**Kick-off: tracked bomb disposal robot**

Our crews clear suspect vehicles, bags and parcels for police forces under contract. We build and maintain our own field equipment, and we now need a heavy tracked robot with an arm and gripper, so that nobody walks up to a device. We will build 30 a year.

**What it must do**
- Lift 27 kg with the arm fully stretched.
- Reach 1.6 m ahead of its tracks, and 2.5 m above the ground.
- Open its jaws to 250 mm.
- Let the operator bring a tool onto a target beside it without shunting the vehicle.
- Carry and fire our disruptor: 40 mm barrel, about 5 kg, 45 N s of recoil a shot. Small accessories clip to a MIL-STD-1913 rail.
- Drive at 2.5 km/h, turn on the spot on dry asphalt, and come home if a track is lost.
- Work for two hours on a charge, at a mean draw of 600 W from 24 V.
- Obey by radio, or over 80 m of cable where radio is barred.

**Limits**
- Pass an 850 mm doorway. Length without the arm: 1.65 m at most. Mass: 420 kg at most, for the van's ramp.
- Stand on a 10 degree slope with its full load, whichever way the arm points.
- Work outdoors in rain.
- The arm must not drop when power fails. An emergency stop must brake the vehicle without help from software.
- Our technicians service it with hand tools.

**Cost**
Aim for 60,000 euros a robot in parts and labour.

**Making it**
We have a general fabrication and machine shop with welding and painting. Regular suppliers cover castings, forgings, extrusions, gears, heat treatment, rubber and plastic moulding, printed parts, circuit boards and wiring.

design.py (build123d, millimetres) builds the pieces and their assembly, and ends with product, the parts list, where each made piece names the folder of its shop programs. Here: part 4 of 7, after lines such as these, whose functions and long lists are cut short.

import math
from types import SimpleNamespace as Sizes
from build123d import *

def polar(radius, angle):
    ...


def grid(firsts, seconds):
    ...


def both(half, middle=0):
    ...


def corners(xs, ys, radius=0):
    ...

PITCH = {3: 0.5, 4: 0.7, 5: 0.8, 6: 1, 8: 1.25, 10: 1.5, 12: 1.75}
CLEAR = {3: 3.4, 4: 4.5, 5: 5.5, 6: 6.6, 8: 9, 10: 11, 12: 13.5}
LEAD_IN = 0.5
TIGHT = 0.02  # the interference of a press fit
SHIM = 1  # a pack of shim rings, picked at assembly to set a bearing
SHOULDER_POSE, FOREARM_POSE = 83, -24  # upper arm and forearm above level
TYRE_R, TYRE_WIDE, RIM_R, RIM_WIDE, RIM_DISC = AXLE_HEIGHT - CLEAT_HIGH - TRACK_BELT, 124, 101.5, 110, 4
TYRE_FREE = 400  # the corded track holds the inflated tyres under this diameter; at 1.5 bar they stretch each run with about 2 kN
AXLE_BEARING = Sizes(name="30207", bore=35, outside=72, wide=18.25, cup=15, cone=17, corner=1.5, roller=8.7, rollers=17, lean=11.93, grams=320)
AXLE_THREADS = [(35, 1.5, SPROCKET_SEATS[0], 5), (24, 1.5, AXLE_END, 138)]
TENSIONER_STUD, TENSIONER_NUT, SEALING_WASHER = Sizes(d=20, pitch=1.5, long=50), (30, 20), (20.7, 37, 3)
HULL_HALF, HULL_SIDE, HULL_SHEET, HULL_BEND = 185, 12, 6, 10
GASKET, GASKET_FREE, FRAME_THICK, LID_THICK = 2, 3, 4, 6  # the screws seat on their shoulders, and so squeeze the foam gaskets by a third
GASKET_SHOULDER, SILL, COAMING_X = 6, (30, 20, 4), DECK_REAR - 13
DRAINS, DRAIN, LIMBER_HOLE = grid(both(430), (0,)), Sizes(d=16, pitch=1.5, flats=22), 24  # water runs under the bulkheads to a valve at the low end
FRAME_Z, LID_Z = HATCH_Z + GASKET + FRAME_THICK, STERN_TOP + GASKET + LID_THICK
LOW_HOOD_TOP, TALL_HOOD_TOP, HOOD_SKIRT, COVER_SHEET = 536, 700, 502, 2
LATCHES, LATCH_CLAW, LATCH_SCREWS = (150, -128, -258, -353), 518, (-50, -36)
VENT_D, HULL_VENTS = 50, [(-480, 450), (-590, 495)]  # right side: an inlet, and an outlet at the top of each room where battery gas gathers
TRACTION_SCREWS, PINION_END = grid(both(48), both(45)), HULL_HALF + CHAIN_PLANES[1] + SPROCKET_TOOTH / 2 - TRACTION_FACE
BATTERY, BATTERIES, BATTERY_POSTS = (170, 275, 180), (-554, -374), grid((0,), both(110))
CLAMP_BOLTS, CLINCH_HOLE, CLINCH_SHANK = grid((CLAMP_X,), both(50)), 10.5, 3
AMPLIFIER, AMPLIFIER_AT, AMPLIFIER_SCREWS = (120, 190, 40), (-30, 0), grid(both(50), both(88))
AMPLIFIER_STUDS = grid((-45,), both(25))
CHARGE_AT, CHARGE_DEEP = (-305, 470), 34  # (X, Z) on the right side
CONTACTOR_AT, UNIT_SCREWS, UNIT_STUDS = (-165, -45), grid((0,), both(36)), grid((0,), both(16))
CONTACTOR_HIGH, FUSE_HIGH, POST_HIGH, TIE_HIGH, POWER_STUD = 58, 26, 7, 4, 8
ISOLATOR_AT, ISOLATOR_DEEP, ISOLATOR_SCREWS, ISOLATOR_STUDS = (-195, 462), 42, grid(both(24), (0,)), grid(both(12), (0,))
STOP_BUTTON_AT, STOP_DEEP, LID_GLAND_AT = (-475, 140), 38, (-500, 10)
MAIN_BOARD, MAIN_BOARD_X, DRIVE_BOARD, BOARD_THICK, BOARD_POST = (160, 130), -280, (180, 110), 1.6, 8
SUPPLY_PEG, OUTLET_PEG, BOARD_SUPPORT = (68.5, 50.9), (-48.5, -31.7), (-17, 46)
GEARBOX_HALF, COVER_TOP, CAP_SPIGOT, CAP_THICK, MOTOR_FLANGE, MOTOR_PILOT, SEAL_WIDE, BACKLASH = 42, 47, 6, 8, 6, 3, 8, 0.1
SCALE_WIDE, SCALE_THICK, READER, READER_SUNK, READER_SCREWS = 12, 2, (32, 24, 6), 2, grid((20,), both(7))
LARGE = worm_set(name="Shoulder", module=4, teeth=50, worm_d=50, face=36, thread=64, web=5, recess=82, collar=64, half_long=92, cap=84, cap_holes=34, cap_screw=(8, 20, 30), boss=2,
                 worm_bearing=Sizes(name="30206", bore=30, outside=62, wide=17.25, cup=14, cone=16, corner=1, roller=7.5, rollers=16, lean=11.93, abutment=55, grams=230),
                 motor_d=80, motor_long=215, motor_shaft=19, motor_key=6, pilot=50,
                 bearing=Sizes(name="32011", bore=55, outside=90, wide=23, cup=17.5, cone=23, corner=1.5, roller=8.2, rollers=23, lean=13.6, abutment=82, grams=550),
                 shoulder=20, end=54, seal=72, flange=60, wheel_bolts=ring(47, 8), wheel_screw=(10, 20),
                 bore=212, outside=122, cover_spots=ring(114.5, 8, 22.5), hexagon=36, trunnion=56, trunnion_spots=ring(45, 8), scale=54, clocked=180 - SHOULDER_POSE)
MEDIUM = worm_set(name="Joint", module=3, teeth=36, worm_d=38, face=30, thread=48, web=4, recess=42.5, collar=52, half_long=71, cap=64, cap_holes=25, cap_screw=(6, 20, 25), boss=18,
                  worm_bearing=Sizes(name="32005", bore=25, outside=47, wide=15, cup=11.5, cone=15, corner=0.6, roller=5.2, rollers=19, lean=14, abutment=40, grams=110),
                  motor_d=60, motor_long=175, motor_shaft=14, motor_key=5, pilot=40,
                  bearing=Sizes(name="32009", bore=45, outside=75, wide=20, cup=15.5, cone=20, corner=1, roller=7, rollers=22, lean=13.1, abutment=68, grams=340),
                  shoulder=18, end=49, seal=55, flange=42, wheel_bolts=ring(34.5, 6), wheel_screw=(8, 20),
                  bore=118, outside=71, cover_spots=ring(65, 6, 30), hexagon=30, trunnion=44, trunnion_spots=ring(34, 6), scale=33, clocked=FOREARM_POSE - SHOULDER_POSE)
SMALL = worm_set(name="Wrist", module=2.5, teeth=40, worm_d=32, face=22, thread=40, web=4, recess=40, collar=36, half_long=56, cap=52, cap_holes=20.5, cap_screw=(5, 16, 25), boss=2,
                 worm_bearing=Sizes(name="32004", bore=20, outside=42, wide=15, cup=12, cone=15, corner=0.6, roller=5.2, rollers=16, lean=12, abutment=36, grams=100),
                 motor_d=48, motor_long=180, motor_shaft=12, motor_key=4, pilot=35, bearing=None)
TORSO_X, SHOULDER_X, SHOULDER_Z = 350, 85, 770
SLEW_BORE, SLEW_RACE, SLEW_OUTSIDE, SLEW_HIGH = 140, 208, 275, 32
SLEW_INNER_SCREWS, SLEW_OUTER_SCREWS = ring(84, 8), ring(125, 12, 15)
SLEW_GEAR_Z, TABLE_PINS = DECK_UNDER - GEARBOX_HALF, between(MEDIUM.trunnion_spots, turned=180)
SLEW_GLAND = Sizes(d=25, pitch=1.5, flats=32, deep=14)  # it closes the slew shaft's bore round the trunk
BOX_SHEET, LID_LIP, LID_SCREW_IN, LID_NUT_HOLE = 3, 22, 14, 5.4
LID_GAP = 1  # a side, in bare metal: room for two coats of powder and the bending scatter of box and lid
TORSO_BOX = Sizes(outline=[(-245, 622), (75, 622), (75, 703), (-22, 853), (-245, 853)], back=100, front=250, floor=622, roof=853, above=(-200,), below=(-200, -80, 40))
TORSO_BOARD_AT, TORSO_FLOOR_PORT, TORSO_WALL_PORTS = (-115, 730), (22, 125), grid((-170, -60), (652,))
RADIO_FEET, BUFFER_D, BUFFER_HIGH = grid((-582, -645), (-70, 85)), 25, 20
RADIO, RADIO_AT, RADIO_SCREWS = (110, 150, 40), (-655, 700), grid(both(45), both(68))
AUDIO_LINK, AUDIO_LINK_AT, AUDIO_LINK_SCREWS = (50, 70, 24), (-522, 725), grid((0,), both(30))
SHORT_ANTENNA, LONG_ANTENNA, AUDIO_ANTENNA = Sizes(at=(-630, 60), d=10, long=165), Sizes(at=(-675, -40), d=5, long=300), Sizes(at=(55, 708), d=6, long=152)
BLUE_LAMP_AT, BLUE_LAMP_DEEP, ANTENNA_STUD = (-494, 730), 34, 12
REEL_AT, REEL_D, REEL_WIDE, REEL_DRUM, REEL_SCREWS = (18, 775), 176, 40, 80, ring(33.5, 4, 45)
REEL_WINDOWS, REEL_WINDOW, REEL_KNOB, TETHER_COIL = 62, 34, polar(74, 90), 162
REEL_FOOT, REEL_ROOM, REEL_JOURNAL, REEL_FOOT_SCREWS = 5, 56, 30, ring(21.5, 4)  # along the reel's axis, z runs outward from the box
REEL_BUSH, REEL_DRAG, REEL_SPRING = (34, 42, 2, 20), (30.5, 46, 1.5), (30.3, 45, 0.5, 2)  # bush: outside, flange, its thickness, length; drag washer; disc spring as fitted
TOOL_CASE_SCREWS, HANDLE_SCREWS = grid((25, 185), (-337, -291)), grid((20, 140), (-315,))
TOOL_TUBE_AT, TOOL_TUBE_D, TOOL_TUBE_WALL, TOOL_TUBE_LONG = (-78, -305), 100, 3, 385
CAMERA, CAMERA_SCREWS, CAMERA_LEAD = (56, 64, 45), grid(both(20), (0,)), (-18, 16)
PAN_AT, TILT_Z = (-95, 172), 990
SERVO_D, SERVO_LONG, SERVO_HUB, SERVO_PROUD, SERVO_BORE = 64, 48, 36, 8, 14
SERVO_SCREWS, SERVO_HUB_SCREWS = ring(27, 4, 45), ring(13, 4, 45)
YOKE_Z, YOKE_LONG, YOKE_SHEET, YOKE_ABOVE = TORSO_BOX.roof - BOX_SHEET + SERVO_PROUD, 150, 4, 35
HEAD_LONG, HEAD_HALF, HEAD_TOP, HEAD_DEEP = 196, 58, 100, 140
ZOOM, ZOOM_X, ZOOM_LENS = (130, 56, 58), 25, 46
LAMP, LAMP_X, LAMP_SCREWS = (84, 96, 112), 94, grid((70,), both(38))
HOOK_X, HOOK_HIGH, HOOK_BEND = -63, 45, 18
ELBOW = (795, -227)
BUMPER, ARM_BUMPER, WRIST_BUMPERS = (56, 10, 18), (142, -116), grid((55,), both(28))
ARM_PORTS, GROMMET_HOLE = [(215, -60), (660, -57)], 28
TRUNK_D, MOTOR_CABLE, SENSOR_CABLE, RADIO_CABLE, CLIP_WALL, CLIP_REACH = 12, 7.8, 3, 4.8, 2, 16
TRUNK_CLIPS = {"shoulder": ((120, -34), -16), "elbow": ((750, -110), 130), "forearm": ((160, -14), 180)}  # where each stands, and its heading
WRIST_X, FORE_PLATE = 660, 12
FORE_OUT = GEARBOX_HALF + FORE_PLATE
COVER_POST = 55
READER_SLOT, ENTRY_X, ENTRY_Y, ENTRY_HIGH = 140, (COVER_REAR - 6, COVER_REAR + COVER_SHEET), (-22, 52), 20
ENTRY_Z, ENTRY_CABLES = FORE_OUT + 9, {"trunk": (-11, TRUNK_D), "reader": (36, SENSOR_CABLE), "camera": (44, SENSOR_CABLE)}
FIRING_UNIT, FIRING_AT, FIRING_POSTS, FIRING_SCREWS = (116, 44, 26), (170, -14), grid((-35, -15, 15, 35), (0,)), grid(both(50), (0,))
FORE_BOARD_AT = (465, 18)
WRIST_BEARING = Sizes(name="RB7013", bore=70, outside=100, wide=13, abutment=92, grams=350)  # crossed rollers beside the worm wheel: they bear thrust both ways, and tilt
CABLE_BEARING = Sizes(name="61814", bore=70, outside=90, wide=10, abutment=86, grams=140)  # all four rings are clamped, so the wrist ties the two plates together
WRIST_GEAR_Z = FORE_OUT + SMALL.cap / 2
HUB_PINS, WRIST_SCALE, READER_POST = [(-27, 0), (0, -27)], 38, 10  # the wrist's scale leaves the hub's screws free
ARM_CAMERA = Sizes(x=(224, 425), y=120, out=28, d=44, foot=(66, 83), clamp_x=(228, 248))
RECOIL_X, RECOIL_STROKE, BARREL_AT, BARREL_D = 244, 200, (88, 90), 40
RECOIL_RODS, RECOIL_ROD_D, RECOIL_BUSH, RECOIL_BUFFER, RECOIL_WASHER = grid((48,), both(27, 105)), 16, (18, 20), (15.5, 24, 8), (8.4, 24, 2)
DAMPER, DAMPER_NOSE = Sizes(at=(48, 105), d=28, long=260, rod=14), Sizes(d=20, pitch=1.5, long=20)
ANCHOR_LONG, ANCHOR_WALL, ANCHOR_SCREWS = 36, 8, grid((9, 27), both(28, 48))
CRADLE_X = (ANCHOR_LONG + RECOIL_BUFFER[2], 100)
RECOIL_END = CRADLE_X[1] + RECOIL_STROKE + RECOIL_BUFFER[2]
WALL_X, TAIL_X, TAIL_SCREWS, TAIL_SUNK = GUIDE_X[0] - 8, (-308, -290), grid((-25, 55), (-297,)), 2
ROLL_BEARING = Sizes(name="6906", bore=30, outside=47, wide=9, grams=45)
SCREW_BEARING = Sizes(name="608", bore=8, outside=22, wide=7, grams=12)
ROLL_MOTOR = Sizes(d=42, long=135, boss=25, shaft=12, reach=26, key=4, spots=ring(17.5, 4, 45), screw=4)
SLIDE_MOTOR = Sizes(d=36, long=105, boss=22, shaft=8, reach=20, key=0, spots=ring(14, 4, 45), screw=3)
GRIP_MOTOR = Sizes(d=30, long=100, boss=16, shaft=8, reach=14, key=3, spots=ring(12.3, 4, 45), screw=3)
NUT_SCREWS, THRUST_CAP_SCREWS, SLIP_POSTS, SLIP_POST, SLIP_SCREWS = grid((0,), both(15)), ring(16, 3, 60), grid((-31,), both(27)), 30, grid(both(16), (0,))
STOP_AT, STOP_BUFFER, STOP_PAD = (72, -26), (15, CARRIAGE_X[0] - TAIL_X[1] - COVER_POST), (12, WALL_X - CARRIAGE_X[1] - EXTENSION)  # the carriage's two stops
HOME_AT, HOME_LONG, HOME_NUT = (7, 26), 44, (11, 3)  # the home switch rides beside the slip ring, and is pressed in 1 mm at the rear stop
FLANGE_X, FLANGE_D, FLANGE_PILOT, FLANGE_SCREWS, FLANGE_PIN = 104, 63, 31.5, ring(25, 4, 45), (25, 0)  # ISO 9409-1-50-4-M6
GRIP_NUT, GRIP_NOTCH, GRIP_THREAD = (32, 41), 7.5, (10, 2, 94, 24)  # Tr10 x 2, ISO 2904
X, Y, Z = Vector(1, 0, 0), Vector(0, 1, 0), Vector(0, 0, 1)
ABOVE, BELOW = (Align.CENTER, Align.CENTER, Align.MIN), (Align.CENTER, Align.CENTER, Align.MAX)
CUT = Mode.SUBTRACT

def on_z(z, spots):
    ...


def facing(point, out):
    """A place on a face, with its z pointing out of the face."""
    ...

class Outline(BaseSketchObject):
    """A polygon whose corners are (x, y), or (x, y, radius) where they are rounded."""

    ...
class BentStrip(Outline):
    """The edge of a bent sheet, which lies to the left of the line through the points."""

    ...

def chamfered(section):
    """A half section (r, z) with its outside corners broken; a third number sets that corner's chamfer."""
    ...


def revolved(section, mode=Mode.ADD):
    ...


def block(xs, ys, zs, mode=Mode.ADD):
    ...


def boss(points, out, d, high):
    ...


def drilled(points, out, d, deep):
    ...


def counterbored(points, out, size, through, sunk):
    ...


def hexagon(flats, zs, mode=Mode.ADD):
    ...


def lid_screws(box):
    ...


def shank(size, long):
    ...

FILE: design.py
def make_slip_ring_stator():
    with BuildPart() as stator:
        revolved([(0, -26), (11, -26), (11, -2), (20, -2), (20, 0), (7.07, 0), (7.07, -18), (0, -18)])
        drilled(on_z(0, SLIP_SCREWS), Z, CLEAR[3], 2)
    return stator.part


def make_stop_buffer():
    with BuildPart() as buffer:
        revolved(shank(5, 10) + [(STOP_BUFFER[0] / 2, 0), (STOP_BUFFER[0] / 2, STOP_BUFFER[1], 2), (0, STOP_BUFFER[1])])
    return buffer.part


def make_home_switch():
    """Its plunger ends at z = 0."""
    with BuildPart() as switch:
        revolved([(0, 0), (1.5, 0, 0.5), (1.5, 2), (4, 2), (4, HOME_LONG), (0, HOME_LONG)])
    return switch.part


def make_recoil_rod():
    with BuildPart() as rod:
        revolved(chamfered(corners((0, (RECOIL_ROD_D - TIGHT) / 2), (ANCHOR_WALL, RECOIL_END), LEAD_IN)))
        for z, out in ((ANCHOR_WALL, -Z), (RECOIL_END, Z)):
            drilled([Z * z], out, 8, 20)
    return rod.part


def make_recoil_damper():
    shoulder = CRADLE_X[0] + DAMPER_NOSE.long
    with BuildPart() as cylinder:
        revolved(chamfered([(0, CRADLE_X[0]), (DAMPER_NOSE.d / 2, CRADLE_X[0]), (DAMPER_NOSE.d / 2, shoulder), (DAMPER.d / 2, shoulder), (DAMPER.d / 2, shoulder + DAMPER.long - 10), (0, shoulder + DAMPER.long - 10)]))
        hexagon(22, (shoulder, shoulder + DAMPER.long))
        drilled([Z * CRADLE_X[0]], -Z, DAMPER.rod + 0.1, RECOIL_STROKE + 31)
    return cylinder.part


def make_recoil_damper_rod():
    with BuildPart() as rod:
        revolved(chamfered(corners((0, DAMPER.rod / 2), (ANCHOR_WALL, CRADLE_X[0] + RECOIL_STROKE + 30), LEAD_IN)))
        drilled([Z * ANCHOR_WALL], -Z, 8, 20)
    return rod.part


def make_reel_bush():
    outside, flange, thick, long = REEL_BUSH
    with BuildPart() as bush:
        revolved([(REEL_JOURNAL / 2 + 0.02, 0), (flange / 2, 0), (flange / 2, thick), (outside / 2 + TIGHT, thick), (outside / 2 + TIGHT, long), (REEL_JOURNAL / 2 + 0.02, long)])
    return bush.part


def make_disc_spring(bore, outside, thick, high):
    """Free, it stands 0.3 higher than its room."""
    with BuildPart() as spring:
        revolved([(bore / 2, high - thick), (outside / 2, -0.3), (outside / 2, thick - 0.3), (bore / 2, high)])
    return spring.part


def make_knob():
    with BuildPart() as knob:
        revolved([(0, 0), (5, 0), (5, 6), (8, 12), (8, 22, 4), (0, 22)])
        drilled([Vector()], -Z, 4, 10)
    return knob.part


def make_wound_tether():
    with BuildPart() as coil:
        revolved([(REEL_DRUM / 2, 0), (TETHER_COIL / 2, 0), (TETHER_COIL / 2, REEL_WIDE - 2.5), (REEL_WINDOWS, REEL_WIDE - 2.5), (REEL_WINDOWS, REEL_WIDE), (REEL_DRUM / 2, REEL_WIDE)])
    return coil.part


def make_rotary_actuator():
    with BuildPart() as case:
        revolved([(SERVO_BORE / 2, -SERVO_LONG), (SERVO_D / 2, -SERVO_LONG, 2), (SERVO_D / 2, 0), (SERVO_HUB / 2 + 0.05, 0), (SERVO_HUB / 2 + 0.05, -20), (SERVO_BORE / 2, -20)])
        drilled(on_z(0, SERVO_SCREWS), Z, 4, 10)
    return case.part


def make_rotary_actuator_output():
    with BuildPart() as output:
        revolved(corners((SERVO_BORE / 2, SERVO_HUB / 2), (-20, SERVO_PROUD)))
        drilled(on_z(SERVO_PROUD, SERVO_HUB_SCREWS), Z, 4, 10)
    return output.part


def make_hatch_screw():
    long = GASKET + FRAME_THICK
    with BuildPart() as screw:
        revolved(shank(5, 9.5) + [(GASKET_SHOULDER / 2, 0), (GASKET_SHOULDER / 2, long), (5, long), (5, long + 4), (4.5, long + 4.5), (0, long + 4.5)])
        hexagon(3, (long + 2, long + 4.5), CUT)
    return screw.part


def make_lid_screw():
    """A spanner reaches its head under the radio box."""
    long = GASKET + LID_THICK
    with BuildPart() as screw:
        revolved(shank(5, 9.5) + [(GASKET_SHOULDER / 2, 0), (GASKET_SHOULDER / 2, long), (0, long)])
        hexagon(10, (long, long + 4))
    return screw.part


def make_drain_valve():
    with BuildPart() as valve:
        revolved(shank(DRAIN.d, HULL_SHEET) + [(0, 0)])
        hexagon(DRAIN.flats, (0, 5))
        Hole(4)  # its one-way flap is not drawn
    return valve.part


def make_tilt_pivot_screw():
    with BuildPart() as screw:
        revolved(shank(8, 13) + [(5, 0), (5, 10), (8, 10), (8, 17, 1), (0, 17)])
        hexagon(5, (13, 17), CUT)
    return screw.part


def make_standoff(size, flats, high, stud):
    with BuildPart() as post:
        hexagon(flats, (0, high))
        revolved(shank(size, stud) + [(0, 0)])
        drilled([Z * high], Z, size, min(high - 1.5, 12))
    return post.part


def make_rubber_mount():
    with BuildPart() as mount:
        revolved(shank(6, 18) + [(BUFFER_D / 2, 0), (BUFFER_D / 2, BUFFER_HIGH), (3, BUFFER_HIGH), (3, BUFFER_HIGH - 6), (0, BUFFER_HIGH - 6)])
    return mount.part


def make_eye_bolt():
    with BuildPart() as bolt:
        revolved(shank(10, 17) + [(12.5, 0), (12.5, 4), (8, 9), (0, 9)])
        with Locations((0, 0, 22.5)):
            Torus(17.5, 5, rotation=(90, 0, 0))
    return bolt.part


def make_hood_latch():
    """z stands out from the hull's side, and the claw is at y = 0."""
    skirt = 0.5 + COVER_SHEET
    with BuildPart() as latch:
        with BuildSketch():
            Outline([(-24, -58, 4), (24, -58, 4), (24, -40, 4), (13, -20, 2), (-13, -20, 2), (-24, -40, 4)])
        extrude(amount=skirt)
        with BuildSketch(Plane.YZ):
            Outline([(-28, skirt), (0, skirt), (0, 0.2), (3.6, 0.2), (3.6, 7, 2), (-14, 13, 4), (-28, 11, 2)])
        extrude(amount=8, both=True)
        for side in (-1, 1):  # the wings of its turn key
            block((side * 8, side * 19), (-52, -24), (skirt, 9))
        drilled(on_z(0, grid((0,), LATCH_SCREWS)), -Z, CLEAR[4], skirt)
    return latch.part


def make_case_handle():
    span = HANDLE_SCREWS[1][0] - HANDLE_SCREWS[0][0]
    with BuildPart() as handle:
        with BuildSketch(Plane.XZ):
            BentStrip([(span + 8, 0), (span + 8, 44), (-8, 44), (-8, 0)], 16, 6)
        extrude(amount=11, both=True)
        drilled([Vector(), X * span], -Z, 5, 12)
    return handle.part


def make_clinch_nut():
    with BuildPart() as nut:
        revolved([(4, -6), (7, -6), (7, 0), (CLINCH_HOLE / 2 + TIGHT, 0), (CLINCH_HOLE / 2 + TIGHT, CLINCH_SHANK), (4, CLINCH_SHANK)])
    return nut.part


def make_lid_nut():
    with BuildPart() as nut:
        revolved([(2, -0.9), (LID_NUT_HOLE / 2 + TIGHT, -0.9), (LID_NUT_HOLE / 2 + TIGHT, 0), (3.95, 0), (3.95, 2), (2, 2)])
    return nut.part


def make_tube_plug():
    r, tip = TOOL_TUBE_D / 2, TOOL_TUBE_D / 2 - TOOL_TUBE_WALL + 0.6
    ribs = [p for z in (-18, -12, -6) for p in ((r - 5, z), (tip, z + 2), (tip, z + 3), (r - 5, z + 3))]
    with BuildPart() as plug:
        revolved([(0, 14), (r - 8, 10), (r - 8, -20), (r - 5, -20), *ribs, (r - 5, 0), (r, 0), (r, 12, 6), (0, 18)])
    return plug.part


def make_battery():
    with BuildPart() as battery:
        with BuildSketch():
            RectangleRounded(*BATTERY[:2], 6)
        extrude(amount=BATTERY[2])
        boss(on_z(BATTERY[2], BATTERY_POSTS), Z, 18, POST_HIGH)
        boss(on_z(BATTERY[2], BATTERY_POSTS), Z, POWER_STUD, POST_HIGH + 12)
    return battery.part


def make_traction_amplifier():
    with BuildPart() as amplifier:
        Box(*AMPLIFIER[:2], 4, align=ABOVE)
        Box(AMPLIFIER[0], AMPLIFIER[1] - 30, AMPLIFIER[2], align=ABOVE)
        with Locations((15, 0, AMPLIFIER[2])):
            with GridLocations(10, 0, 8, 1):
                Box(6, AMPLIFIER[1], 10, align=BELOW, mode=CUT)  # cooling fins
        boss(on_z(AMPLIFIER[2], AMPLIFIER_STUDS), Z, POWER_STUD, 16)
        drilled(on_z(0, AMPLIFIER_SCREWS), -Z, CLEAR[5], 4)
    return amplifier.part


def make_power_unit(wide, high):
    """A contactor, diode module or fuse holder: two studs on top and two feet."""
    with BuildPart() as unit:
        Box(20, 86, 4, align=ABOVE)
        with BuildSketch():
            RectangleRounded(wide, 58, wide / 3)
        extrude(amount=high)
        boss(on_z(high, UNIT_STUDS), Z, POWER_STUD, 16)
        drilled(on_z(0, UNIT_SCREWS), -Z, CLEAR[5], 4)
    return unit.part


def make_battery_isolator():
    """z = 0 is the hull's inner face; its key stands out of the hull."""
    with BuildPart() as switch:
        with BuildSketch():
            SlotOverall(64, 40)
        extrude(amount=-10)
        boss([Vector()], -Z, 44, ISOLATOR_DEEP)
        boss([Vector()], Z, 25.6, HULL_SIDE + 4)
        block(both(11), both(3), (0, HULL_SIDE + 20))
        boss(on_z(-ISOLATOR_DEEP, ISOLATOR_STUDS), -Z, POWER_STUD, 14)
        drilled(on_z(0, ISOLATOR_SCREWS), Z, 5, 10)
    return switch.part


def make_stop_button():
    with BuildPart() as button:
        revolved([(0, -STOP_DEEP), (10, -STOP_DEEP), (10, -18), (11, -18), (11, 0), (15, 0), (15, 12), (11, 14), (11, 22), (20, 24), (20, 34, 4), (0, 37)])
    return button.part


def make_charge_socket():
    with BuildPart() as inlet:
        revolved([(0, -CHARGE_DEEP), (10, -CHARGE_DEEP), (10, -20), (11, -20), (11, 0), (15, 0), (15, 12, 2), (0, 12)])
    return inlet.part


def make_vent():
    r = VENT_D / 2
    with BuildPart() as vent:
        revolved([(r - 2.5, -20), (r, -20), (r, 0), (r + 5, 0), (r + 5, 6, 3), (0, 6), (0, 3), (r - 2.5, 3)])
        for y, long in ((-14, 26), (-4.7, 40), (4.7, 40), (14, 26)):  # louvres, with the filter behind them
            block(both(long / 2), both(3.8, y), (3, 6), CUT)
    return vent.part


def make_blue_lamp():
    with BuildPart() as lamp:
        revolved([(0, -BLUE_LAMP_DEEP), (10, -BLUE_LAMP_DEEP), (10, -18), (11, -18), (11, 0), (15, 0), (15, 16, 9), (0, 16)])
    return lamp.part


def make_radio_module(size, screws):
    with BuildPart() as module:
        Box(*size, align=BELOW)
        drilled(on_z(0, screws), Z, 4, 9)
    return module.part


def make_firing_unit():
    """It lies in the forearm's neck; its terminal posts stand out through the left plate, under the disruptor's slide."""
    with BuildPart() as unit:
        Box(*FIRING_UNIT, align=ABOVE)
        boss(on_z(0, FIRING_POSTS), -Z, 12, FORE_PLATE + 5)
        boss(on_z(0, FIRING_POSTS), -Z, 9, FORE_PLATE + 16)
        drilled(on_z(0, FIRING_SCREWS), -Z, 5, 11)
    return unit.part


def make_antenna(whip):
    with BuildPart() as antenna:
        revolved(shank(10, ANTENNA_STUD) + [(9, 0), (9, 8), (6, 12), (6, 30), (whip.d / 2, 40), (whip.d * 0.4, whip.long, 1), (0, whip.long)])
    return antenna.part


def make_audio_antenna():
    with BuildPart() as antenna:
        revolved(shank(10, ANTENNA_STUD) + [(8, 0), (8, 19, 2), (0, 19)])
        boss([Z * 12], Y, AUDIO_ANTENNA.d, AUDIO_ANTENNA.long)
    return antenna.part


def make_camera():
    with BuildPart() as camera:
        with BuildSketch():
            RectangleRounded(*CAMERA[:2], 8)
        extrude(amount=CAMERA[2])
        drilled([Vector(0, -10, CAMERA[2])], Z, 32, 4)  # lens
        drilled(on_z(CAMERA[2], grid(both(13), (19,))), Z, 16, 2)  # lamps
        drilled(on_z(0, CAMERA_SCREWS), -Z, 4, 10)
    return camera.part


def make_arm_camera():
    (rear, front), r = ARM_CAMERA.x, ARM_CAMERA.d / 2
    with BuildPart() as camera:
        revolved([(0, rear), (r, rear, 3), (r, front - 60), (r + 3, front - 56), (r + 3, front), (r - 2, front), (r - 2, front - 8), (0, front - 8)])
    return camera.part


def make_zoom_camera():
    with BuildPart() as camera:
        block(both(ZOOM[0] / 2 - 5, ZOOM_X - 5), both(ZOOM[1] / 2), (-ZOOM[2], 0))
        boss([Vector(ZOOM_X, 0, -ZOOM[2] / 2 - 4)], X, ZOOM_LENS, ZOOM[0] / 2 + 4)
        drilled([Vector()], Z, 6, 10)
    return camera.part


def make_cable_hook():
    with BuildPart() as hook:
        revolved(shank(6, 12) + [(7, 0), (7, 2), (3, 4), (3, HOOK_HIGH), (0, HOOK_HIGH)])
        revolve(hook.faces().sort_by(Axis.Z)[-1], Axis((-HOOK_BEND, 0, HOOK_HIGH), -Y), 75)
    return hook.part


def make_bumper():
    long, wide, high = BUMPER
    with BuildPart() as bumper:
        with BuildSketch(Plane.XZ):
            Outline([(-long / 2, 0), (long / 2, 0), (long / 2 - 3, high, 4), (3 - long / 2, high, 4)])
        extrude(amount=wide / 2, both=True)
    return bumper.part


def make_camera_knob():
    with BuildPart() as knob:
        revolved(shank(6, 11) + [(9, 0), (9, 20), (22, 24), (22, 36, 3), (0, 36)])
        with PolarLocations(26, 6):
            Cylinder(8, 80, mode=CUT)
    return knob.part


def make_flood_lamp():
    with BuildPart() as lamp:
        with BuildSketch(Plane.YZ.offset(LAMP_X)):
            RectangleRounded(*LAMP[1:], 5, align=(Align.CENTER, Align.MIN))
        extrude(amount=LAMP[0] / 2, both=True)
        block(both(4, LAMP_X + LAMP[0] / 2), both(LAMP[1] / 2 - 6), (6, LAMP[2] - 6), CUT)
        drilled(on_z(0, LAMP_SCREWS), -Z, 5, 10)
    return lamp.part


def make_grommet(wall, hole=GROMMET_HOLE):
    r = hole / 2
    with BuildPart() as grommet:
        revolved([(r - 3, -2, 1), (r + 2, -2, 0.8), (r + 2, 0, 0.8), (r, 0), (r, wall), (r + 2, wall, 0.8), (r + 2, wall + 2, 0.8), (r - 3, wall + 2, 1)])
    return grommet.part


def make_cable_gland(size=12, flats=15, cable=6.2):
    with BuildPart() as gland:
        revolved(shank(size, 11) + [(size / 2 + 1, 0), (size / 2 + 1, 18, 3), (0, 18)])
        hexagon(flats, (0, 4))
        Hole(cable / 2)
    return gland.part


def make_trunk_clip():
    """The trunk passes along X."""
    r = TRUNK_D / 2 + CLIP_WALL
    with BuildPart() as clip:
        with BuildSketch(Plane.YZ):
            Outline(corners((0, CLIP_REACH + 7), (0, CLIP_WALL)))
            with Locations((0, r)):
                Circle(r - 0.1)
                Circle(TRUNK_D / 2, mode=CUT)
        extrude(amount=6, both=True)
        drilled([Y * CLIP_REACH], -Z, CLEAR[5], CLIP_WALL)
    return clip.part


def make_cable_seal(cable, spots=((0, 0),)):
    """A split grommet that closes round its cables."""
    r = GROMMET_HOLE / 2
    with BuildPart() as seal:
        revolved([(0, -2), (r + 2, -2, 0.8), (r + 2, 0, 0.8), (r, 0), (r, BOX_SHEET), (r + 2, BOX_SHEET, 0.8), (r + 2, BOX_SHEET + 2, 0.8), (0, BOX_SHEET + 2)])
        drilled(on_z(-2, spots), -Z, cable, BOX_SHEET + 4)
    return seal.part


def make_forearm_cable_seal():
    """A split block in the notch of the forearm's right cover."""
    with BuildPart() as seal:
        with BuildSketch(Plane.YZ.offset(ENTRY_X[0])):
            Outline([(ENTRY_Y[0], FORE_OUT), (ENTRY_Y[1], FORE_OUT), (ENTRY_Y[1], FORE_OUT + ENTRY_HIGH, 6), (ENTRY_Y[0], FORE_OUT + ENTRY_HIGH, 6)])
        extrude(amount=ENTRY_X[1] - ENTRY_X[0])
        for y, cable in ENTRY_CABLES.values():
            drilled([Vector(ENTRY_X[0], y, ENTRY_Z)], -X, cable, ENTRY_X[1] - ENTRY_X[0])
    return seal.part


def make_tie_mount():
    """The tie passes under its bridge, and the cable lies along X on top."""
    with BuildPart() as mount:
        Box(14, 14, 1.2, align=ABOVE)
        Box(10, 5, TIE_HIGH, align=ABOVE)
        block(both(2.8), both(5), (1.2, TIE_HIGH - 1.2), CUT)
    return mount.part


def make_encoder_reader():
    """It reads through its top face, 1 mm from the scale."""
    with BuildPart() as reader:
        Box(*READER, align=(Align.MIN, Align.CENTER, Align.MIN))
        counterbored(on_z(READER[2], READER_SCREWS), Z, 3, READER[2], READER_SUNK)
    return reader.part


# ---------------------------------------------------------------- the pieces: what they are made of, and what is bought

PLATE, SHEET, HARD_ALLOY, SHAFT_STEEL, BRONZE, STAINLESS = "aluminium 6061-T6", "aluminium 5052-H32", "aluminium 7075-T6", "alloy steel 42CrMo4", "phosphor bronze", "stainless steel 304"
PAINT, ANODISED = "#22211e paint", "black anodised"
MADE = [
    (PLATE, PAINT, ["Left hull side", "Right hull side", "Motor rail", "Hatch sill", "Gasket ledge", "Stern ledge", "Deck", "Upper arm left plate", "Upper arm right plate", "Tool tube"]),
    (SHEET, PAINT, ["Belly plate", "Stern plate", "Bulkhead", "Power tray", "Battery stop", "Battery clamp", "Coaming", "Hatch frame", "Low hood", "Electronics hood", "Hood lip", "Battery lid", "Turret shroud", "Box bracket",
                    "Torso box", "Torso box floor", "Torso box lid", "Camera plate", "Camera yoke", "Yoke cheek", "Camera head", "Camera head side",
                    "Upper arm front web", "Upper arm rear web", "Neck top cover", "Neck bottom cover", "Forearm left cover",
                    "Forearm right cover", "Slip ring plate", "Radio box", "Radio box rear wall", "Radio box lid", "Audio box", "Audio box lid", "Reel flange", "Reel outer flange", "Fairlead stay", "Side shelf"]),
    (SHEET, "#4a4630 paint", ["Tool case", "Tool case lid"]),
    (SHEET, "clear anodised aluminium", ["Data plate", "Hood plate", "Yoke plate"]),
    (PLATE, "clear anodised aluminium", ["Forearm skid"]),
    (PLATE, ANODISED, ["Axle housing", "Turntable", "Shoulder foot", "Shoulder housing", "Joint housing", "Wrist worm housing", "Shoulder bearing cover", "Joint bearing cover", "Shoulder motor cap",
                       "Joint motor cap", "Wrist motor cap", "Shoulder end cap", "Joint end cap", "Wrist end cap", "Forearm left plate", "Forearm right plate", "Forearm bridge", "Accessory rail",
                       "Camera clamp", "Disruptor mount", "Wrist tube", "Spindle guide", "Wrist nose plate", "Wrist motor wall", "Wrist tail plate", "Thrust cap", "Carriage", "Reel drum",
                       "Slew pilot", "Slew scale hub", "Recoil bracket"]),
    (HARD_ALLOY, ANODISED, ["Wrist drive hub", "Wrist cable hub", "Wrist spacer", "Wrist bearing keeper", "Roll spindle", "Grip motor mount", "Gripper base", "Drive link", "Guide link", "Left finger", "Right finger"]),
    ("aluminium 6061-T4", PAINT, ["Fairlead arm"]),
    ("hardened shaft steel", "ground steel", ["Guide rod"]),
    (SHAFT_STEEL, "phosphated steel", ["Shoulder output shaft", "Joint output shaft", "Roll gear", "Roll pinion", "Grip screw", "Tensioner roller"]),
    (SHAFT_STEEL, "zinc steel", ["Stub axle", "Slew shaft"]),
    (SHAFT_STEEL, PAINT, ["Wheel hub", "Shoulder trunnion", "Joint trunnion"]),
    ("structural steel S355", PAINT, ["Left motor bracket", "Right motor bracket", "Palm plate", "Ballast plate"]),
    ("structural steel S355", "zinc steel", ["Chain tensioner", "Short roller pin", "Long roller pin"]),
    (STAINLESS, "stainless steel", ["Link pin", "Screw coupling", "Reel spindle", "Wrist bearing retainer"]),
    (BRONZE, "bronze", ["Grip nut"]),
    ("foam", "black foam", ["Hatch gasket", "Lid gasket", "Hood seal", "Battery pad", "Torso box gasket", "Radio box gasket", "Forearm left gasket", "Forearm right gasket"]),  # closed-cell EPDM
    ("rubber NR", "black rubber", ["Track"]),
    ("rubber EPDM", "black rubber", ["Finger pad"]),
]
PIECES = {name: {"folder": name.lower().replace(" ", "_"), "material": material, "finish": finish} for material, finish, names in MADE for name in names}


def thread(male, d, start, end, pitch=None):
    return {"male": male, "d": d, "pitch": pitch or PITCH[d], "from": tuple(start), "to": tuple(end)}


def tapped_in(points, out, size, deep):
    return [thread(False, size, p, p - out * deep) for p in points]


def stud(d, long, pitch=None):
    return [thread(True, d, Vector(), Z * -long, pitch)]


def nut_thread(d, high, pitch=None):
    return [thread(False, d, Vector(), Z * high, pitch)]


def buy(name, sold_as, material=None, finish=None, grams=None, threads=None, **more):
    entry = {"bought": sold_as, "material": material, "finish": finish, "grams": grams, "threads": threads, **more}
    PIECES[name] = {key: value for key, value in entry.items() if value}


def buy_motor(name, sold_as, grams, threads=None, shaft_threads=None):
    buy(f"{name} gear motor", sold_as, "steel", "black paint", 0.975 * grams, threads)
    buy(f"{name} motor shaft", sold_as, "steel", "steel", 0.025 * grams, shaft_threads)


PIECES["Stub axle"]["threads"] = [thread(True, d, Z * start, Z * end, pitch) for d, pitch, start, end in AXLE_THREADS]
PIECES["Grip screw"]["threads"] = [thread(True, GRIP_THREAD[0], Z * GRIP_THREAD[2], Z * GRIP_THREAD[3], GRIP_THREAD[1])]
PIECES["Grip nut"]["threads"] = [thread(False, GRIP_THREAD[0], *(X * x for x in both(GRIP_NUT[0] / 2)), GRIP_THREAD[1])]

for b in (AXLE_BEARING, LARGE.bearing, MEDIUM.bearing, LARGE.worm_bearing, MEDIUM.worm_bearing, SMALL.worm_bearing):
    for half, share in (("cup", 0.33), ("cone", 0.67)):
        buy(f"Bearing {b.name} {half}", f"taper roller bearing {b.name}, {b.bore} x {b.outside} x {b.wide}", "bearing steel 100Cr6", "ground steel", share * b.grams)
for half in ("outer ring", "inner ring"):
    buy(f"Bearing {WRIST_BEARING.name} {half}", "sealed crossed roller bearing RB7013 UU, 70 x 100 x 13, preloaded, static 27.7 kN", "bearing steel 100Cr6", "ground steel", WRIST_BEARING.grams / 2)
for b, kind in ((CABLE_BEARING, "deep groove"), (ROLL_BEARING, "thin section"), (SCREW_BEARING, "deep groove")):
    for half in ("outer ring", "inner ring"):
        buy(f"Bearing {b.name} {half}", f"sealed {kind} ball bearing {b.name}-2RS, {b.bore} x {b.outside} x {b.wide}", "bearing steel 100Cr6", "ground steel", b.grams / 2)
# At the joints' rated torques the wheels' flanks bear 375, 510 and 380 MPa and their roots 46, 64 and 40 MPa; ISO/TS 14521 allows this bronze 830 and 100 for 1,500 hours.
for s, worm_grams, wheel_grams in ((LARGE, 1790, 5030), (MEDIUM, 790, 1240), (SMALL, 420, 855)):
    matched = f"matched worm gear set, module {s.module}, {s.teeth} to 1, backlash {BACKLASH}: case-hardened ground worm, throated wheel of centrifugally cast CuSn12Ni, bores and ends machined"
    buy(f"{s.name} worm", matched, "case-hardened steel 16MnCr5", "ground steel", worm_grams)
    buy(f"{s.name} worm wheel", matched, "bronze", "bronze", wheel_grams)
SLEWING_RING = "sealed crossed roller slewing bearing 140 x 275 x 32, static 150 kN"
buy("Slewing inner ring", SLEWING_RING, "bearing steel 100Cr6", "black paint", 4100)
buy("Slewing outer ring", SLEWING_RING, "bearing steel 100Cr6", "black paint", 5400, tapped_in(on_z(SLEW_HIGH, SLEW_OUTER_SCREWS), Z, 10, SLEW_HIGH - 2))
buy("Grip thrust bearing", "needle thrust bearing AXK 1024 with two washers AS 1024, 10 x 24 x 4, static 25 kN", "bearing steel 100Cr6", "ground steel", 9)
buy("Grip thrust washer", "bronze thrust washer 15.5 x 24 x 1.5", "bronze", "bronze", 3)
buy("Axle seal", "rotary shaft seal 45 x 72 x 7, type AS, nbr", "rubber NBR", "black rubber", 35)
buy("Shoulder seal", "rotary shaft seal 55 x 72 x 7, type AS, nbr", "rubber NBR", "black rubber", 28)
buy("Joint seal", "rotary shaft seal 45 x 55 x 7, type AS, nbr", "rubber NBR", "black rubber", 25)
buy("Shoulder O-ring", "ORING 209x2", "rubber NBR", "black rubber")
buy("Joint O-ring", "ORING 115x2", "rubber NBR", "black rubber")
buy("Spindle wiper", "cased rod wiper seal 45 x 53 x 7, nbr", "rubber NBR", "black rubber", 10)
buy("Spindle bush", "wrapped plain bush 45 x 50 x 30, PTFE lined", "bronze", "bronze", 85)
buy("Rod bush", "wrapped plain bush 14 x 16 x 25, PTFE lined", "bronze", "bronze", 9)
buy("Link bush", "solid bronze bush ISO 4379, 8 x 12 x 15", "phosphor bronze", "bronze", 8)
buy("Axle lock nut", "self-locking bearing nut GUK 35 x 1.5", "steel", "zinc steel", 60, nut_thread(35, 8, 1.5))
buy("Hub nut", "prevailing torque thin nut M24 x 1.5", "steel", "zinc steel", 70, nut_thread(24, 15, 1.5))
buy("Hub washer", "hardened washer 25 x 50 x 5", "steel", "zinc steel", 58)
buy("Eye bolt nut", "all-metal prevailing torque nut ISO 7042 M10", "steel", "zinc steel", 12, nut_thread(10, 10))

buy("Tensioner nut", "all-metal prevailing torque nut ISO 10513 M20 x 1.5", "steel", "zinc steel", 72, nut_thread(TENSIONER_STUD.d, TENSIONER_NUT[1], TENSIONER_STUD.pitch))
buy("Tensioner stud, thread lock", "stud M20 x 1.5 x 50, 10.9, with a hexagon socket", "steel", "zinc steel", 105, stud(TENSIONER_STUD.d, TENSIONER_STUD.long, TENSIONER_STUD.pitch))
buy("Sealing washer", "bonded thread-sealing washer 20.7 x 37 x 3", "steel", "zinc steel", 16)
buy("Roller bush", "sintered bronze bush ISO 2795, 16 x 20 x 16", "sintered bronze", "bronze", 12)
buy("Roller circlip", "shaft circlip DIN 471 16 x 1, groove 15.2 x 1.1", "spring steel", "zinc steel", 0.7)
buy("Spring pin", "slotted spring pin ISO 8752 8 x 16, heavy duty, 42.76 kN", "spring steel", "blackened spring steel", 3.7)
buy("Bracket bolt", "serrated hexagon flange bolt DIN 6921 M10 x 25, 10.9", "steel", "zinc steel", 30, stud(10, 25))
buy("Hatch screw", "shoulder screw 6 x 6, M5, with thread lock", "steel", "black zinc steel", 4.6, stud(5, 9.5))
buy("Lid screw", "hexagon head shoulder screw 6 x 8, M5, with thread lock", "steel", "black zinc steel", 5, stud(5, 9.5))
buy("Lid nut", "CLINCH M4")
buy("Mount nut", "ISO7040 M6")
buy("Clinch nut", "self-clinching nut M8 for a 10.5 mm hole", "steel", "zinc steel", 6, tapped_in([Z * CLINCH_SHANK], Z, 8, 9))
buy("Palm nut", "ISO7040 M6")
buy("Tilt pivot nut", "ISO7040 M8")
buy("Gland nut", "lock nut M12 x 1.5 for a cable gland", "PA6", "black plastic", 1, nut_thread(12, 4, 1.5))
buy("Lead screw lock nut", "ISO4035 M8")
buy("Antenna nut", "ISO4035 M10")
buy("Panel nut", "panel nut M22 x 1.5", "PA6", "black plastic", 4, nut_thread(22, 6, 1.5))
buy("Wheel bolt", "ISO4017 M12x20")
buy("Flange dowel", "ISO2338 6x16")
buy("Set screw", "ISO4026 M4x5")  # fitted with thread lock
buy("Pinion washer", "large washer 8.4 x 35 x 3", "steel", "zinc steel", 21)
buy("Locking assembly", "keyless cone clamping set 30 x 55, self-centring, eight screws M6 at 14 N m, holds 720 N m", "steel", "bright steel", 300)
buy("Hub key", "parallel key DIN6885 A 10 x 8 x 32, steel C45", "steel C45", "bright steel", 19)
buy("Roll key", "parallel key DIN6885 A 8 x 7 x 16, steel C45", "steel C45", "bright steel", 6)
buy("Shaft circlip", "shaft circlip DIN 471 30 x 1.5, groove 28.6 x 1.6", "spring steel", "blackened spring steel", 3)
buy("Pin circlip", "shaft circlip DIN 471 8 x 0.8, groove 7.6 x 0.9", "spring steel", "zinc steel", 0.2)
buy("Pin shim", "shim rings DIN 988 8 x 14, a pack of 0.3 to 1.3 picked at assembly", "stainless spring steel 301", "steel", 0.7)
buy("Axle sprocket", "sprocket 10B-1, 23 teeth, hub 80, bore 55 H8", "steel C45", "steel", 1040)
buy("Drive sprocket", "sprocket 10B-1, 35 teeth, hub 80, bore 55 H8", "steel C45", "steel", 2030)
buy("Motor sprocket", "sprocket 10B-1, 14 teeth, splined bore ISO 14 6 x 26 x 32", "steel C45", "steel", 370)
buy("Axle chain", "roller chain 10B-1, simplex, 82 pitches, solid bushes, breaks at 27.5 kN", "steel", "steel", 1240)
buy("Drive chain", "roller chain 10B-1, simplex, 54 pitches, solid bushes, breaks at 27.5 kN", "steel", "steel", 815)
buy("Track cord", "endless woven aramid belt 3105 x 165 x 1.2, 200 N a mm of width", "aramid fabric", "yellow fabric", 600)
WHEEL = f"pneumatic wheel 4.80/4.00-8, {TYRE_FREE} x {TYRE_WIDE} when free, on a steel rim with its disc 20 inward of the middle, 4 bolts on 101.6, 250 kg"
buy("Wheel rim", WHEEL, "steel", "#2e2b24 paint", 3000)
buy("Tyre", WHEEL, "rubber", "black rubber", 3200)
buy_motor("Traction", "bevel planetary gear motor 24 V 1300 W, 3000 rpm, 30 to 1, 100 rpm, 110 N m, with spring brake 5 N m, encoder and suppressor", 14000,
          tapped_in(on_z(0, TRACTION_SCREWS), Z, 8, 16), tapped_in([Z * (PINION_END - 1)], Z, 8, 20))
buy_motor("Torso", "planetary gear motor 60 mm, 24 V 150 W, 50 to 1, 60 rpm, 20 N m, with encoder and suppressor", 2300)
buy_motor("Shoulder", "planetary gear motor 80 mm, 24 V 300 W, 60 to 1, 50 rpm, 50 N m, starts with 1.6 times that, with spring brake 1 N m, encoder and suppressor", 5200)
buy_motor("Elbow", "planetary gear motor 60 mm, 24 V 200 W, 62.5 to 1, 48 rpm, 34 N m, starts with 1.6 times that, with spring brake 1 N m, encoder and suppressor", 2500)
buy_motor("Wrist", "planetary gear motor 48 mm, 24 V 100 W, 37.5 to 1, 80 rpm, 10.5 N m, starts with 1.6 times that, with spring brake 0.4 N m, encoder and suppressor", 1450)
buy_motor("Roll", "planetary gear motor 42 mm, 24 V 60 W, 267 to 1, 11 rpm, 32 N m, with spring brake 0.4 N m, encoder and suppressor", 1000, tapped_in(on_z(0, ROLL_MOTOR.spots), Z, 4, 8))
buy_motor("Extension", "planetary gear motor 36 mm, 24 V 50 W, 7.5 to 1, 400 rpm, 1 N m, with encoder and suppressor", 450, tapped_in(on_z(0, SLIDE_MOTOR.spots), Z, 3, 8))
buy_motor("Grip", "planetary gear motor 30 mm, 24 V 30 W, 114 to 1, 53 rpm, 4.1 N m, with encoder and suppressor", 330, tapped_in(on_z(0, GRIP_MOTOR.spots), Z, 3, 8))
ACTUATOR = "hollow shaft servo actuator 64 mm, 24 V 15 W, 100 to 1, 4 N m, with brake, absolute encoder and CAN driver"
buy("Rotary actuator", ACTUATOR, "aluminium", "black paint", 420, tapped_in(on_z(0, SERVO_SCREWS), Z, 4, 10))
buy("Rotary actuator output", ACTUATOR, "steel", "steel", 110, tapped_in(on_z(SERVO_PROUD, SERVO_HUB_SCREWS), Z, 4, 10))
LEAD_SCREW = "lead screw set Tr12 x 3 with bronze flange nut, ends machined"
buy("Lead screw", LEAD_SCREW, "stainless steel", "steel", 230, [thread(True, 8, Z * (TAIL_X[0] + 1), Z * (TAIL_X[0] - 8.5))])
buy("Lead screw nut", LEAD_SCREW, "bronze", "bronze", 60)
SLIP_RING = "sealed capsule slip ring 22 mm, 6 ways of 2 A"
buy("Slip ring stator", SLIP_RING, "PBT", "black plastic", 18)
buy("Slip ring rotor", SLIP_RING, "PBT", "black plastic", 8)
buy("Slip ring coupling", "silicone sleeve 13.5 x 18.5 x 9", "silicone", "white rubber", 1.4)
buy("Stop buffer", "polyurethane stop buffer 15 x 13, 90 Shore A, with stud M5 x 10", "polyurethane rubber", "black rubber", 6, stud(5, 10))
buy("Stop pad", "self-adhesive polyurethane pad 12 x 2, 90 Shore A", "polyurethane rubber", "black rubber", 0.3)
buy("Home switch", "sealed plunger switch M8 x 1 x 45, 1 NC, 3 mm of travel, with lead", "stainless steel", "steel", 14, [thread(True, 8, Z * HOME_LONG, Z * 2, 1)])
buy("Home switch nut", "thin switch nut M8 x 1, 11 across flats", "stainless steel", "steel", 1.3, nut_thread(8, HOME_NUT[1], 1))
buy("Tail shim", "self-adhesive shim rings 5 x 10, a pack of 0.1 to 1.2 picked to suit the tube", "stainless spring steel 301", "steel", 0.3)
ROD_THREAD = tapped_in([Z * ANCHOR_WALL], -Z, 8, 20)
RECOIL_DAMPER = "hydraulic pull damper 28 mm, stroke 200, 250 J, adjustable, with a return spring of 90 to 150 N, nose M20 x 1.5"
buy("Recoil damper", RECOIL_DAMPER, "steel", "black paint", 520, [thread(True, DAMPER_NOSE.d, Z * (CRADLE_X[0] + DAMPER_NOSE.long), Z * CRADLE_X[0], DAMPER_NOSE.pitch)])
buy("Recoil damper rod", RECOIL_DAMPER, "stainless steel", "chrome", 300, ROD_THREAD)
buy("Recoil rod", "hardened stainless linear shaft 16 g6 x 300, both ends tapped M8", "stainless steel", "ground steel", 455, ROD_THREAD + tapped_in([Z * RECOIL_END], Z, 8, 20))
buy("Recoil bush", "wrapped plain bush 16 x 18 x 20, PTFE lined", "bronze", "bronze", 8)
buy("Recoil buffer", "polyurethane buffer ring 15.5 x 24 x 8, 90 Shore A", "polyurethane rubber", "black rubber", 2.4)
buy("Recoil washer", "large washer ISO 7093, 8.4 x 24 x 2", "stainless steel", "steel", 6)
buy("Large encoder ring", "magnetic scale ring 108 x 132 x 2 for an absolute encoder", "stainless steel", "dark grey steel", 60)
buy("Small encoder ring", "magnetic scale ring 66 x 90 x 2 for an absolute encoder", "stainless steel", "dark grey steel", 40)
buy("Wrist encoder ring", "magnetic scale ring 76 x 100 x 2 for an absolute encoder", "stainless steel", "dark grey steel", 45)
buy("Encoder reader", "sealed absolute magnetic encoder reader, 5 V, PWM output", "PBT", "black plastic", 10)
buy("Tilt pivot screw", "shoulder screw 10 x 10, M8", "stainless steel", "steel", 19, stud(8, 13))
buy("Board standoff", "male-female hexagon standoff M3 x 8 + 5", "stainless steel", "steel", 2, stud(3, 5) + tapped_in([Z * BOARD_POST], Z, 3, 6.5))
buy("Board spacer", "female-female hexagon standoff M3 x 8", "stainless steel", "steel", 1.3, nut_thread(3, BOARD_POST))
buy("Reader standoff", "male-female hexagon standoff M3 x 12 + 5", "stainless steel", "steel", 2, stud(3, 5) + tapped_in([Z * (READER_POST + READER_SUNK)], Z, 3, 10.5))
buy("Slip ring standoff", "male-female hexagon standoff M3 x 30 + 5", "stainless steel", "steel", 5, stud(3, 5) + tapped_in([Z * SLIP_POST], Z, 3, 12))
buy("Cover standoff", "male-female hexagon standoff M5 x 55 + 10", "stainless steel", "steel", 22, stud(5, 10) + tapped_in([Z * COVER_POST], Z, 5, 12))
buy("Rubber mount", "rubber buffer mount 25 x 20 M6, stud 18 mm and tapped hole", "rubber EPDM on steel plates", "black rubber", 28, stud(6, 18) + tapped_in([Z * BUFFER_HIGH], Z, 6, 6))
buy("Eye bolt", "lifting eye bolt DIN 580 M10", "steel", "black zinc steel", 110, stud(10, 17))
buy("Hood latch", "rotary draw latch with wing key, 48 x 62", "stainless steel", "steel", 55)
buy("Case handle", "bridge handle 120 mm, M5", "PA6", "black plastic", 60, tapped_in([Vector(), X * (HANDLE_SCREWS[1][0] - HANDLE_SCREWS[0][0])], -Z, 5, 12))
buy("Tube plug", "domed tube plug 100 x 3 with three ribs", "TPE", "black rubber", 75)
buy("Tube band", "rubber band 100 x 30 x 3", "rubber EPDM", "black rubber", 33)
buy("Case knob", "pull knob 16 x 22, M4", "stainless steel", "steel", 22, tapped_in([Vector()], -Z, 4, 10))
buy("Bolt sleeve", "polyamide tube 10 x 8, cut to 183", "PA6", "white plastic", 5)
buy("Battery", "sealed lead-acid AGM battery 12 V 65 Ah", "lead in ABS", "dark grey plastic", 22500)
buy("Traction amplifier", "two-channel DC motor controller 24 V, 2 x 100 A, with overload cut-out, CAN, encoder inputs, a wired safe-torque-off input, and brake outputs with a supply terminal of their own", "aluminium", "black paint", 1100)
buy("Contactor", "sealed DC contactor 200 A, coil 24 V 4 W", "PA6", "black plastic", 430)
buy("Return diode", "Schottky power diode module 100 V 150 A with an insulated base", "epoxy on copper", "black plastic", 110)
buy("Main fuse", "bolt-down fuse 200 A 32 V in its holder", "PA6", "red plastic", 90)
buy("Traction fuse", "bolt-down fuse 150 A 32 V in its holder", "PA6", "black plastic", 90)
buy("Arm fuse", "bolt-down fuse 40 A 32 V in its holder", "PA6", "black plastic", 80)
buy("Torso fuse", "blade fuse 15 A 32 V in a stud holder", "PA6", "black plastic", 80)
buy("Logic fuse", "blade fuse 5 A 32 V in a stud holder", "PA6", "black plastic", 80)
buy("Charge fuse", "blade fuse 15 A 32 V in a stud holder", "PA6", "black plastic", 80)
buy("Charge socket", "sealed panel socket 22 mm, 2 poles, 24 V 16 A, with cap and screw terminals", "PA6", "black plastic", 25, stud(22, 20, 1.5))
buy("Vent", "louvred vent M50 x 1.5 with a water-repellent filter, 10 cm2 free", "ASA", "black plastic", 25, stud(VENT_D, 20, 1.5))
buy("Vent nut", "lock nut M50 x 1.5", "PA6", "black plastic", 8, nut_thread(VENT_D, 6, 1.5))
buy("Drain valve", "one-way drain plug M16 x 1.5 with a silicone flap, IP66", "stainless steel", "steel", 18, stud(DRAIN.d, HULL_SHEET, DRAIN.pitch))
buy("Board support", "adhesive board support post 6 x 8", "PA6", "white plastic", 0.3)
buy("Tie mount", "adhesive cable tie mount 14 x 14", "PA6", "black plastic", 0.4)
buy("Battery isolator", "battery isolator switch 200 A with key", "PA6", "red plastic", 190, tapped_in(on_z(0, ISOLATOR_SCREWS), Z, 5, 10))
buy("Stop button", "emergency stop button 22 mm, 40 mm head, twist release, 2 NC of 3 A at 24 V, one-piece", "PA6", "red plastic", 45, stud(22, 18, 1.5))
buy("Blue lamp", "LED signal lamp 22 mm, blue, 12 V 0.3 W", "PC", "#1c3cff plastic", 20, stud(22, 18, 1.5))
buy("Radio modem", "video and data radio modem, 12 V 15 W, two antenna ports and a tether port", "aluminium", "grey paint", 650, tapped_in(on_z(0, RADIO_SCREWS), Z, 4, 9))
buy("Audio link", "two-way audio radio with speaker and microphone, 12 V 3 W", "aluminium", "grey paint", 110, tapped_in(on_z(0, AUDIO_LINK_SCREWS), Z, 4, 9))
buy("Firing unit", "certified sealed tool firing unit, 24 V 10 W, CAN, two isolated outputs on terminal posts, armed by the console's key", "aluminium", "black paint", 220, tapped_in(on_z(0, FIRING_SCREWS), -Z, 5, 11))
buy("Short antenna", "stud-mount antenna 2.4 GHz, 165 mm, with coax lead", "rubber over steel", "black rubber", 45, stud(10, ANTENNA_STUD))
buy("Long antenna", "stud-mount whip antenna UHF, 300 mm, spring base, with coax lead", "steel", "black paint", 55, stud(10, ANTENNA_STUD))
buy("Audio antenna", "right-angle whip antenna UHF, 150 mm, with coax lead", "steel", "black paint", 35, stud(10, ANTENNA_STUD))
buy("Camera", "sealed colour camera with two LED lamps, 12 V 5 W", "aluminium", "black paint", 210, tapped_in(on_z(0, CAMERA_SCREWS), -Z, 4, 10))
buy("Arm camera", "sealed bullet camera 44 mm with LED ring lamp, 12 V 5 W", "aluminium", "black paint", 380)
buy("Zoom camera", "sealed 26 x zoom camera, 12 V 5 W, zoom and focus over RS-485", "aluminium", "black paint", 480, tapped_in([Vector()], Z, 6, 10))
buy("Camera knob", "star knob 44 mm with stud M6 x 11", "PA6", "black plastic", 30, stud(6, 11))
buy("Cable hook", "collared hook 6 x 65 with stud M6", "steel", "black zinc steel", 20, stud(6, 12))
buy("Bumper", "self-adhesive rubber bumper 56 x 10 x 18", "rubber EPDM", "black rubber", 11)
buy("Flood lamp", "sealed LED flood lamp 12 V 10 W", "aluminium", "#3a3226 paint", 600, tapped_in(on_z(0, LAMP_SCREWS), -Z, 5, 10))
buy("Wound tether", "coil of 100 m of aramid-reinforced tether cable, one twisted pair, 2.4 mm", "PVC", "black rubber", 700)
buy("Reel bush", "flanged sintered bronze bush 30 x 34 x 20", "sintered bronze", "bronze", 35)
buy("Reel drag washer", "friction washer 30.5 x 46 x 1.5", "phenolic laminate", "brown plastic", 2)
buy("Reel spring", "slotted disc spring 30.3 x 45 x 0.5, 60 N", "stainless spring steel 301", "steel", 3, flexible=True)
buy("Reel knob", "revolving knob 16 x 22, M4", "PA6", "black plastic", 6, tapped_in([Vector()], -Z, 4, 10))
for name, cables in (("Trunk seal", "a cable of 12"), ("Motor lead seal", "a cable of 8"), ("Sensor lead seal", "two cables of 3"), ("Radio lead seal", "a cable of 5")):
    buy(name, f"split sealing grommet for a 28 mm hole, 3 mm panel, {cables} mm", "rubber EPDM", "black rubber", 5, flexible=True)
buy("Forearm cable seal", "split cable entry block 74 x 20 x 8 for one cable of 12 mm and two of 3 mm", "rubber EPDM", "black rubber", 13)
buy("Rain collar", "rubber sleeve 11 x 14 x 20", "rubber EPDM", "black rubber", 1.4)
buy("Arm grommet", "rubber grommet for a 28 mm hole, 10 mm panel", "rubber EPDM", "black rubber", 5, flexible=True)
buy("Forearm grommet", "rubber grommet for a 32 mm hole, 12 mm panel", "rubber EPDM", "black rubber", 6, flexible=True)
buy("Head grommet", "rubber grommet for a 14 mm hole, 3 mm panel", "rubber EPDM", "black rubber", 1, flexible=True)
buy("Cable gland", "cable gland M12 x 1.5 with long thread, for 3 to 7 mm", "PA6", "black plastic", 4, stud(12, 11, 1.5))
buy("Slew gland", "split cable gland M25 x 1.5 with its flat seal, IP66, for a cable of 12 mm", "PA6", "black plastic", 22, stud(SLEW_GLAND.d, 11, SLEW_GLAND.pitch))
buy("Trunk clip", "rubber-lined P-clip DIN 3016, 12 x 12, for M5", "stainless steel", "black rubber", 6)
for board in ("Main board", "Drive board"):
    PIECES[board] = {"folder": board.lower().replace(" ", "_"), "material": "FR4", "finish": "green"}


# ---------------------------------------------------------------- where each copy stands, what it moves with, and the order of assembly

ROBOT = Rot(0, 0, 180)  # its front points to -x, its left side to -y
TO_RIGHT, TO_LEFT, OVER = Rot(90, 0, 0), Rot(0, 0, 180) * Rot(90, 0, 0), Rot(180, 0, 0)
TORSO = ROBOT * Pos(TORSO_X, 0, 0)
SHOULDER = TORSO * Pos(SHOULDER_X, 0, SHOULDER_Z) * TO_RIGHT
UPPER_ARM = SHOULDER * Rot(0, 0, SHOULDER_POSE)
FOREARM = UPPER_ARM * Pos(*ELBOW) * Rot(0, 0, FOREARM_POSE - SHOULDER_POSE)
WRIST = FOREARM * Pos(WRIST_X, 0)
TOOL = WRIST * facing(Vector(), X)
GRIPPER = WRIST * Pos(FLANGE_X, 0) * Rot(-90, 0, 0)
SLEW_GEAR = TORSO * Pos(0, 0, SLEW_GEAR_Z) * Rot(0, 0, 180)
SHOULDER_GEAR = SHOULDER * Rot(0, 0, 180)
WRIST_GEAR = WRIST * Pos(0, 0, -WRIST_GEAR_Z) * Rot(0, 180, 0)
PAN = TORSO * Pos(*PAN_AT, YOKE_Z)
CAMERA_HEAD = TORSO * Pos(*PAN_AT, TILT_Z + HEAD_TOP)
MAIN_BOARD_PLACE = ROBOT * Pos(MAIN_BOARD_X, 0, FRAME_Z + BOARD_POST)
TORSO_BOARD_PLACE = TORSO * Pos(TORSO_BOARD_AT[0], TORSO_BOX.back + BOX_SHEET + BOARD_POST, TORSO_BOARD_AT[1]) * TO_LEFT
FORE_BOARD_PLACE = FOREARM * Pos(*FORE_BOARD_AT, FORE_OUT + BOARD_POST)

PLACES, BODIES, JOINS, JOINTS, STOPS, COUPLES, LOOPS, DRIVES, ORDER, WHEELS = {}, {"hull": []}, [], [], [], [], [], [], [], []
TIE_MOUNTS, CLIPS = {}, {}


def spot(frame, point=Vector()):
    return tuple(round(v, 4) for v in (frame * Pos(point)).position)


def way(frame, direction):
    return tuple(round(v, 7) for v in (frame * Pos(Vector(direction).normalized())).position - frame.position)


def add_copy(piece, body, place):
    PLACES.setdefault(piece, []).append(place)
    name = f"{piece}-{len(PLACES[piece])}"
    BODIES.setdefault(body, []).append(name)
    return name


def hinge(name, on, frame, axis=Z, limits=None, moves=None):
    JOINTS.append({"name": name, "type": "hinge", "on": on, "moves": moves or name, "at": spot(frame), "axis": way(frame, axis), **({"range": limits} if limits else {})})


class Bench:
    """Puts copies together in one frame, and notes each step. A named bench is a group, built aside."""

    def __init__(self, frame, body, name=None, steps=None):
        self.frame, self.body, self.name, self.steps = frame, body, name, [] if steps is None else steps

    def within(self, place, body=None):
        return Bench(self.frame * place, body or self.body, self.name, self.steps)

    def at(self, frame, body=None):
        return Bench(frame, body or self.body, self.name, self.steps)

    def step(self, names, out, travel, **how):
        if "path" in how:
            how["path"] = [tuple(Vector(way(self.frame, move)) * move.length) for move in how["path"]]
        elif "in_place" not in how:
            how |= {"from": way(self.frame, out), "travel": travel}
        self.steps.append({"put": names, **how})

    def put_all(self, piece, places, out=Z, travel=60, body=None, join=(), **how):
        names = [add_copy(piece, body or self.body, self.frame * place) for place in places]
        self.step(names, out, travel, **how)
        JOINS.extend([name, other, join[0]] for name in names for other in join[1:])
        return names

    def put(self, piece, place=Location(), out=Z, travel=60, **more):
        return self.put_all(piece, [place], out, travel, **more)[0]

    def put_unit(self, fixed, moving, body, place, out, travel=60, turned=0):
        """The two halves of a bought bearing, motor or actuator."""
        names = [add_copy(fixed, self.body, self.frame * place), add_copy(moving, body, self.frame * place * Rot(0, 0, turned))]
        self.step(names, out, travel)
        return names

    def put_group(self, bench, out=Z, travel=60, **how):
        self.steps.append({"group": bench.name, "steps": bench.steps})
        self.step(["@" + bench.name], out, travel, **how)

    def screws(self, head, size, long, points, out, body=None):
        piece = f"{head} screw M{size}x{long}, thread lock"
        buy(piece, f"{'ISO4762' if head == 'Cap' else 'ISO7380'} M{size}x{long}", finish="black zinc steel")
        return self.put_all(piece, [facing(p, out) for p in points], out, long + 2, body)

    def pins(self, tops, out, *through, body=None):
        return self.put_all("Spring pin", [facing(p, out) for p in tops], out, 30, body, ("press", *through))

    def shim(self, bore, outside, place, out, body=None):
        piece = f"Shim {bore} x {outside}"
        buy(piece, f"bearing shim ring {bore} x {outside} x {SHIM}, steel", "steel", "bright steel")
        self.put(piece, place, out, body=body)

    def taper_bearing(self, b, body, place, out, housing, travel=60):
        cup, cone = self.put_unit(f"Bearing {b.name} cup", f"Bearing {b.name} cone", body, place, out, travel)
        JOINS.append([cup, housing, "press"])
        return cone

    def ball_bearing(self, b, body, place, out, housing):
        outer, inner = self.put_unit(f"Bearing {b.name} outer ring", f"Bearing {b.name} inner ring", body, place, out, 30)
        JOINS.append([outer, housing, "press"])
        return inner

    def board(self, piece, place, holes, wall=None, standoffs=True):
        bench = self.at(place)
        if standoffs:
            bench.put_all("Board standoff", [Pos(p) for p in on_z(-BOARD_POST, holes)], Z, 10)
        if wall:
            bench.put("Board support", Pos(*BOARD_SUPPORT, -BOARD_POST), Z, 10, join=("glue", wall))
        name = bench.put(piece, travel=20)
        bench.screws("Button", 3, 6, on_z(BOARD_THICK, holes), Z)
        return name

    def tie_mount(self, name, on, at, out, along):
        place = Location(Plane(at, x_dir=along, z_dir=out))
        TIE_MOUNTS[name] = self.put("Tie mount", place, out, 10, join=("glue", on)), self.frame * place

    def trunk_clip(self, name, face, out):
        at, heading = TRUNK_CLIPS[name]
        seat = self.within(Location(Plane(Vector(at) + out * face, x_dir=polar(1, heading), z_dir=out)))
        CLIPS[name] = seat.put("Trunk clip", travel=20), seat.frame
        seat.screws("Button", 5, 10, [Vector(0, CLIP_REACH, CLIP_WALL)], Z)

    def lid_nuts(self, box, roof, floor):
        for (points, side), wall in zip(lid_screws(box), (roof, floor)):
            self.put_all("Lid nut", [facing(p - Z * side * BOX_SHEET, Z * -side) for p in points], path=[Z * -side * 10, Y * 60], join=("press", wall))

    def vent(self, at, y, wall, **how):
        side = self.within(Pos(at[0], y, at[1]) * (TO_LEFT if y > 0 else TO_RIGHT))
        side.put("Vent", travel=25)
        side.put("Vent nut", Pos(0, 0, -wall) * OVER, -Z, 120, **how)

    def rubber_mounts(self, seats, thick):
        self.put_all("Rubber mount", [Pos(p) for p in seats])
        self.put_all("Mount nut", [Pos(p - Z * thick) * OVER for p in seats], -Z, 20)

    def lid_screws(self, box):
        for points, side in lid_screws(box):
            self.screws("Button", 4, 10, [p + Z * side * (LID_GAP + COVER_SHEET) for p in points], Z * side)

    def close_box(self, piece, box, gasket):
        lid = Bench(self.frame * Pos(0, box.front, 0) * TO_RIGHT, self.body, piece.lower())
        lid.put(gasket, Pos(0, 0, COVER_SHEET), join=("glue", lid.put(piece)))
        self.put_group(lid, Y, 25)
        self.lid_screws(box)


line = Bench(ROBOT, "hull", steps=ORDER)
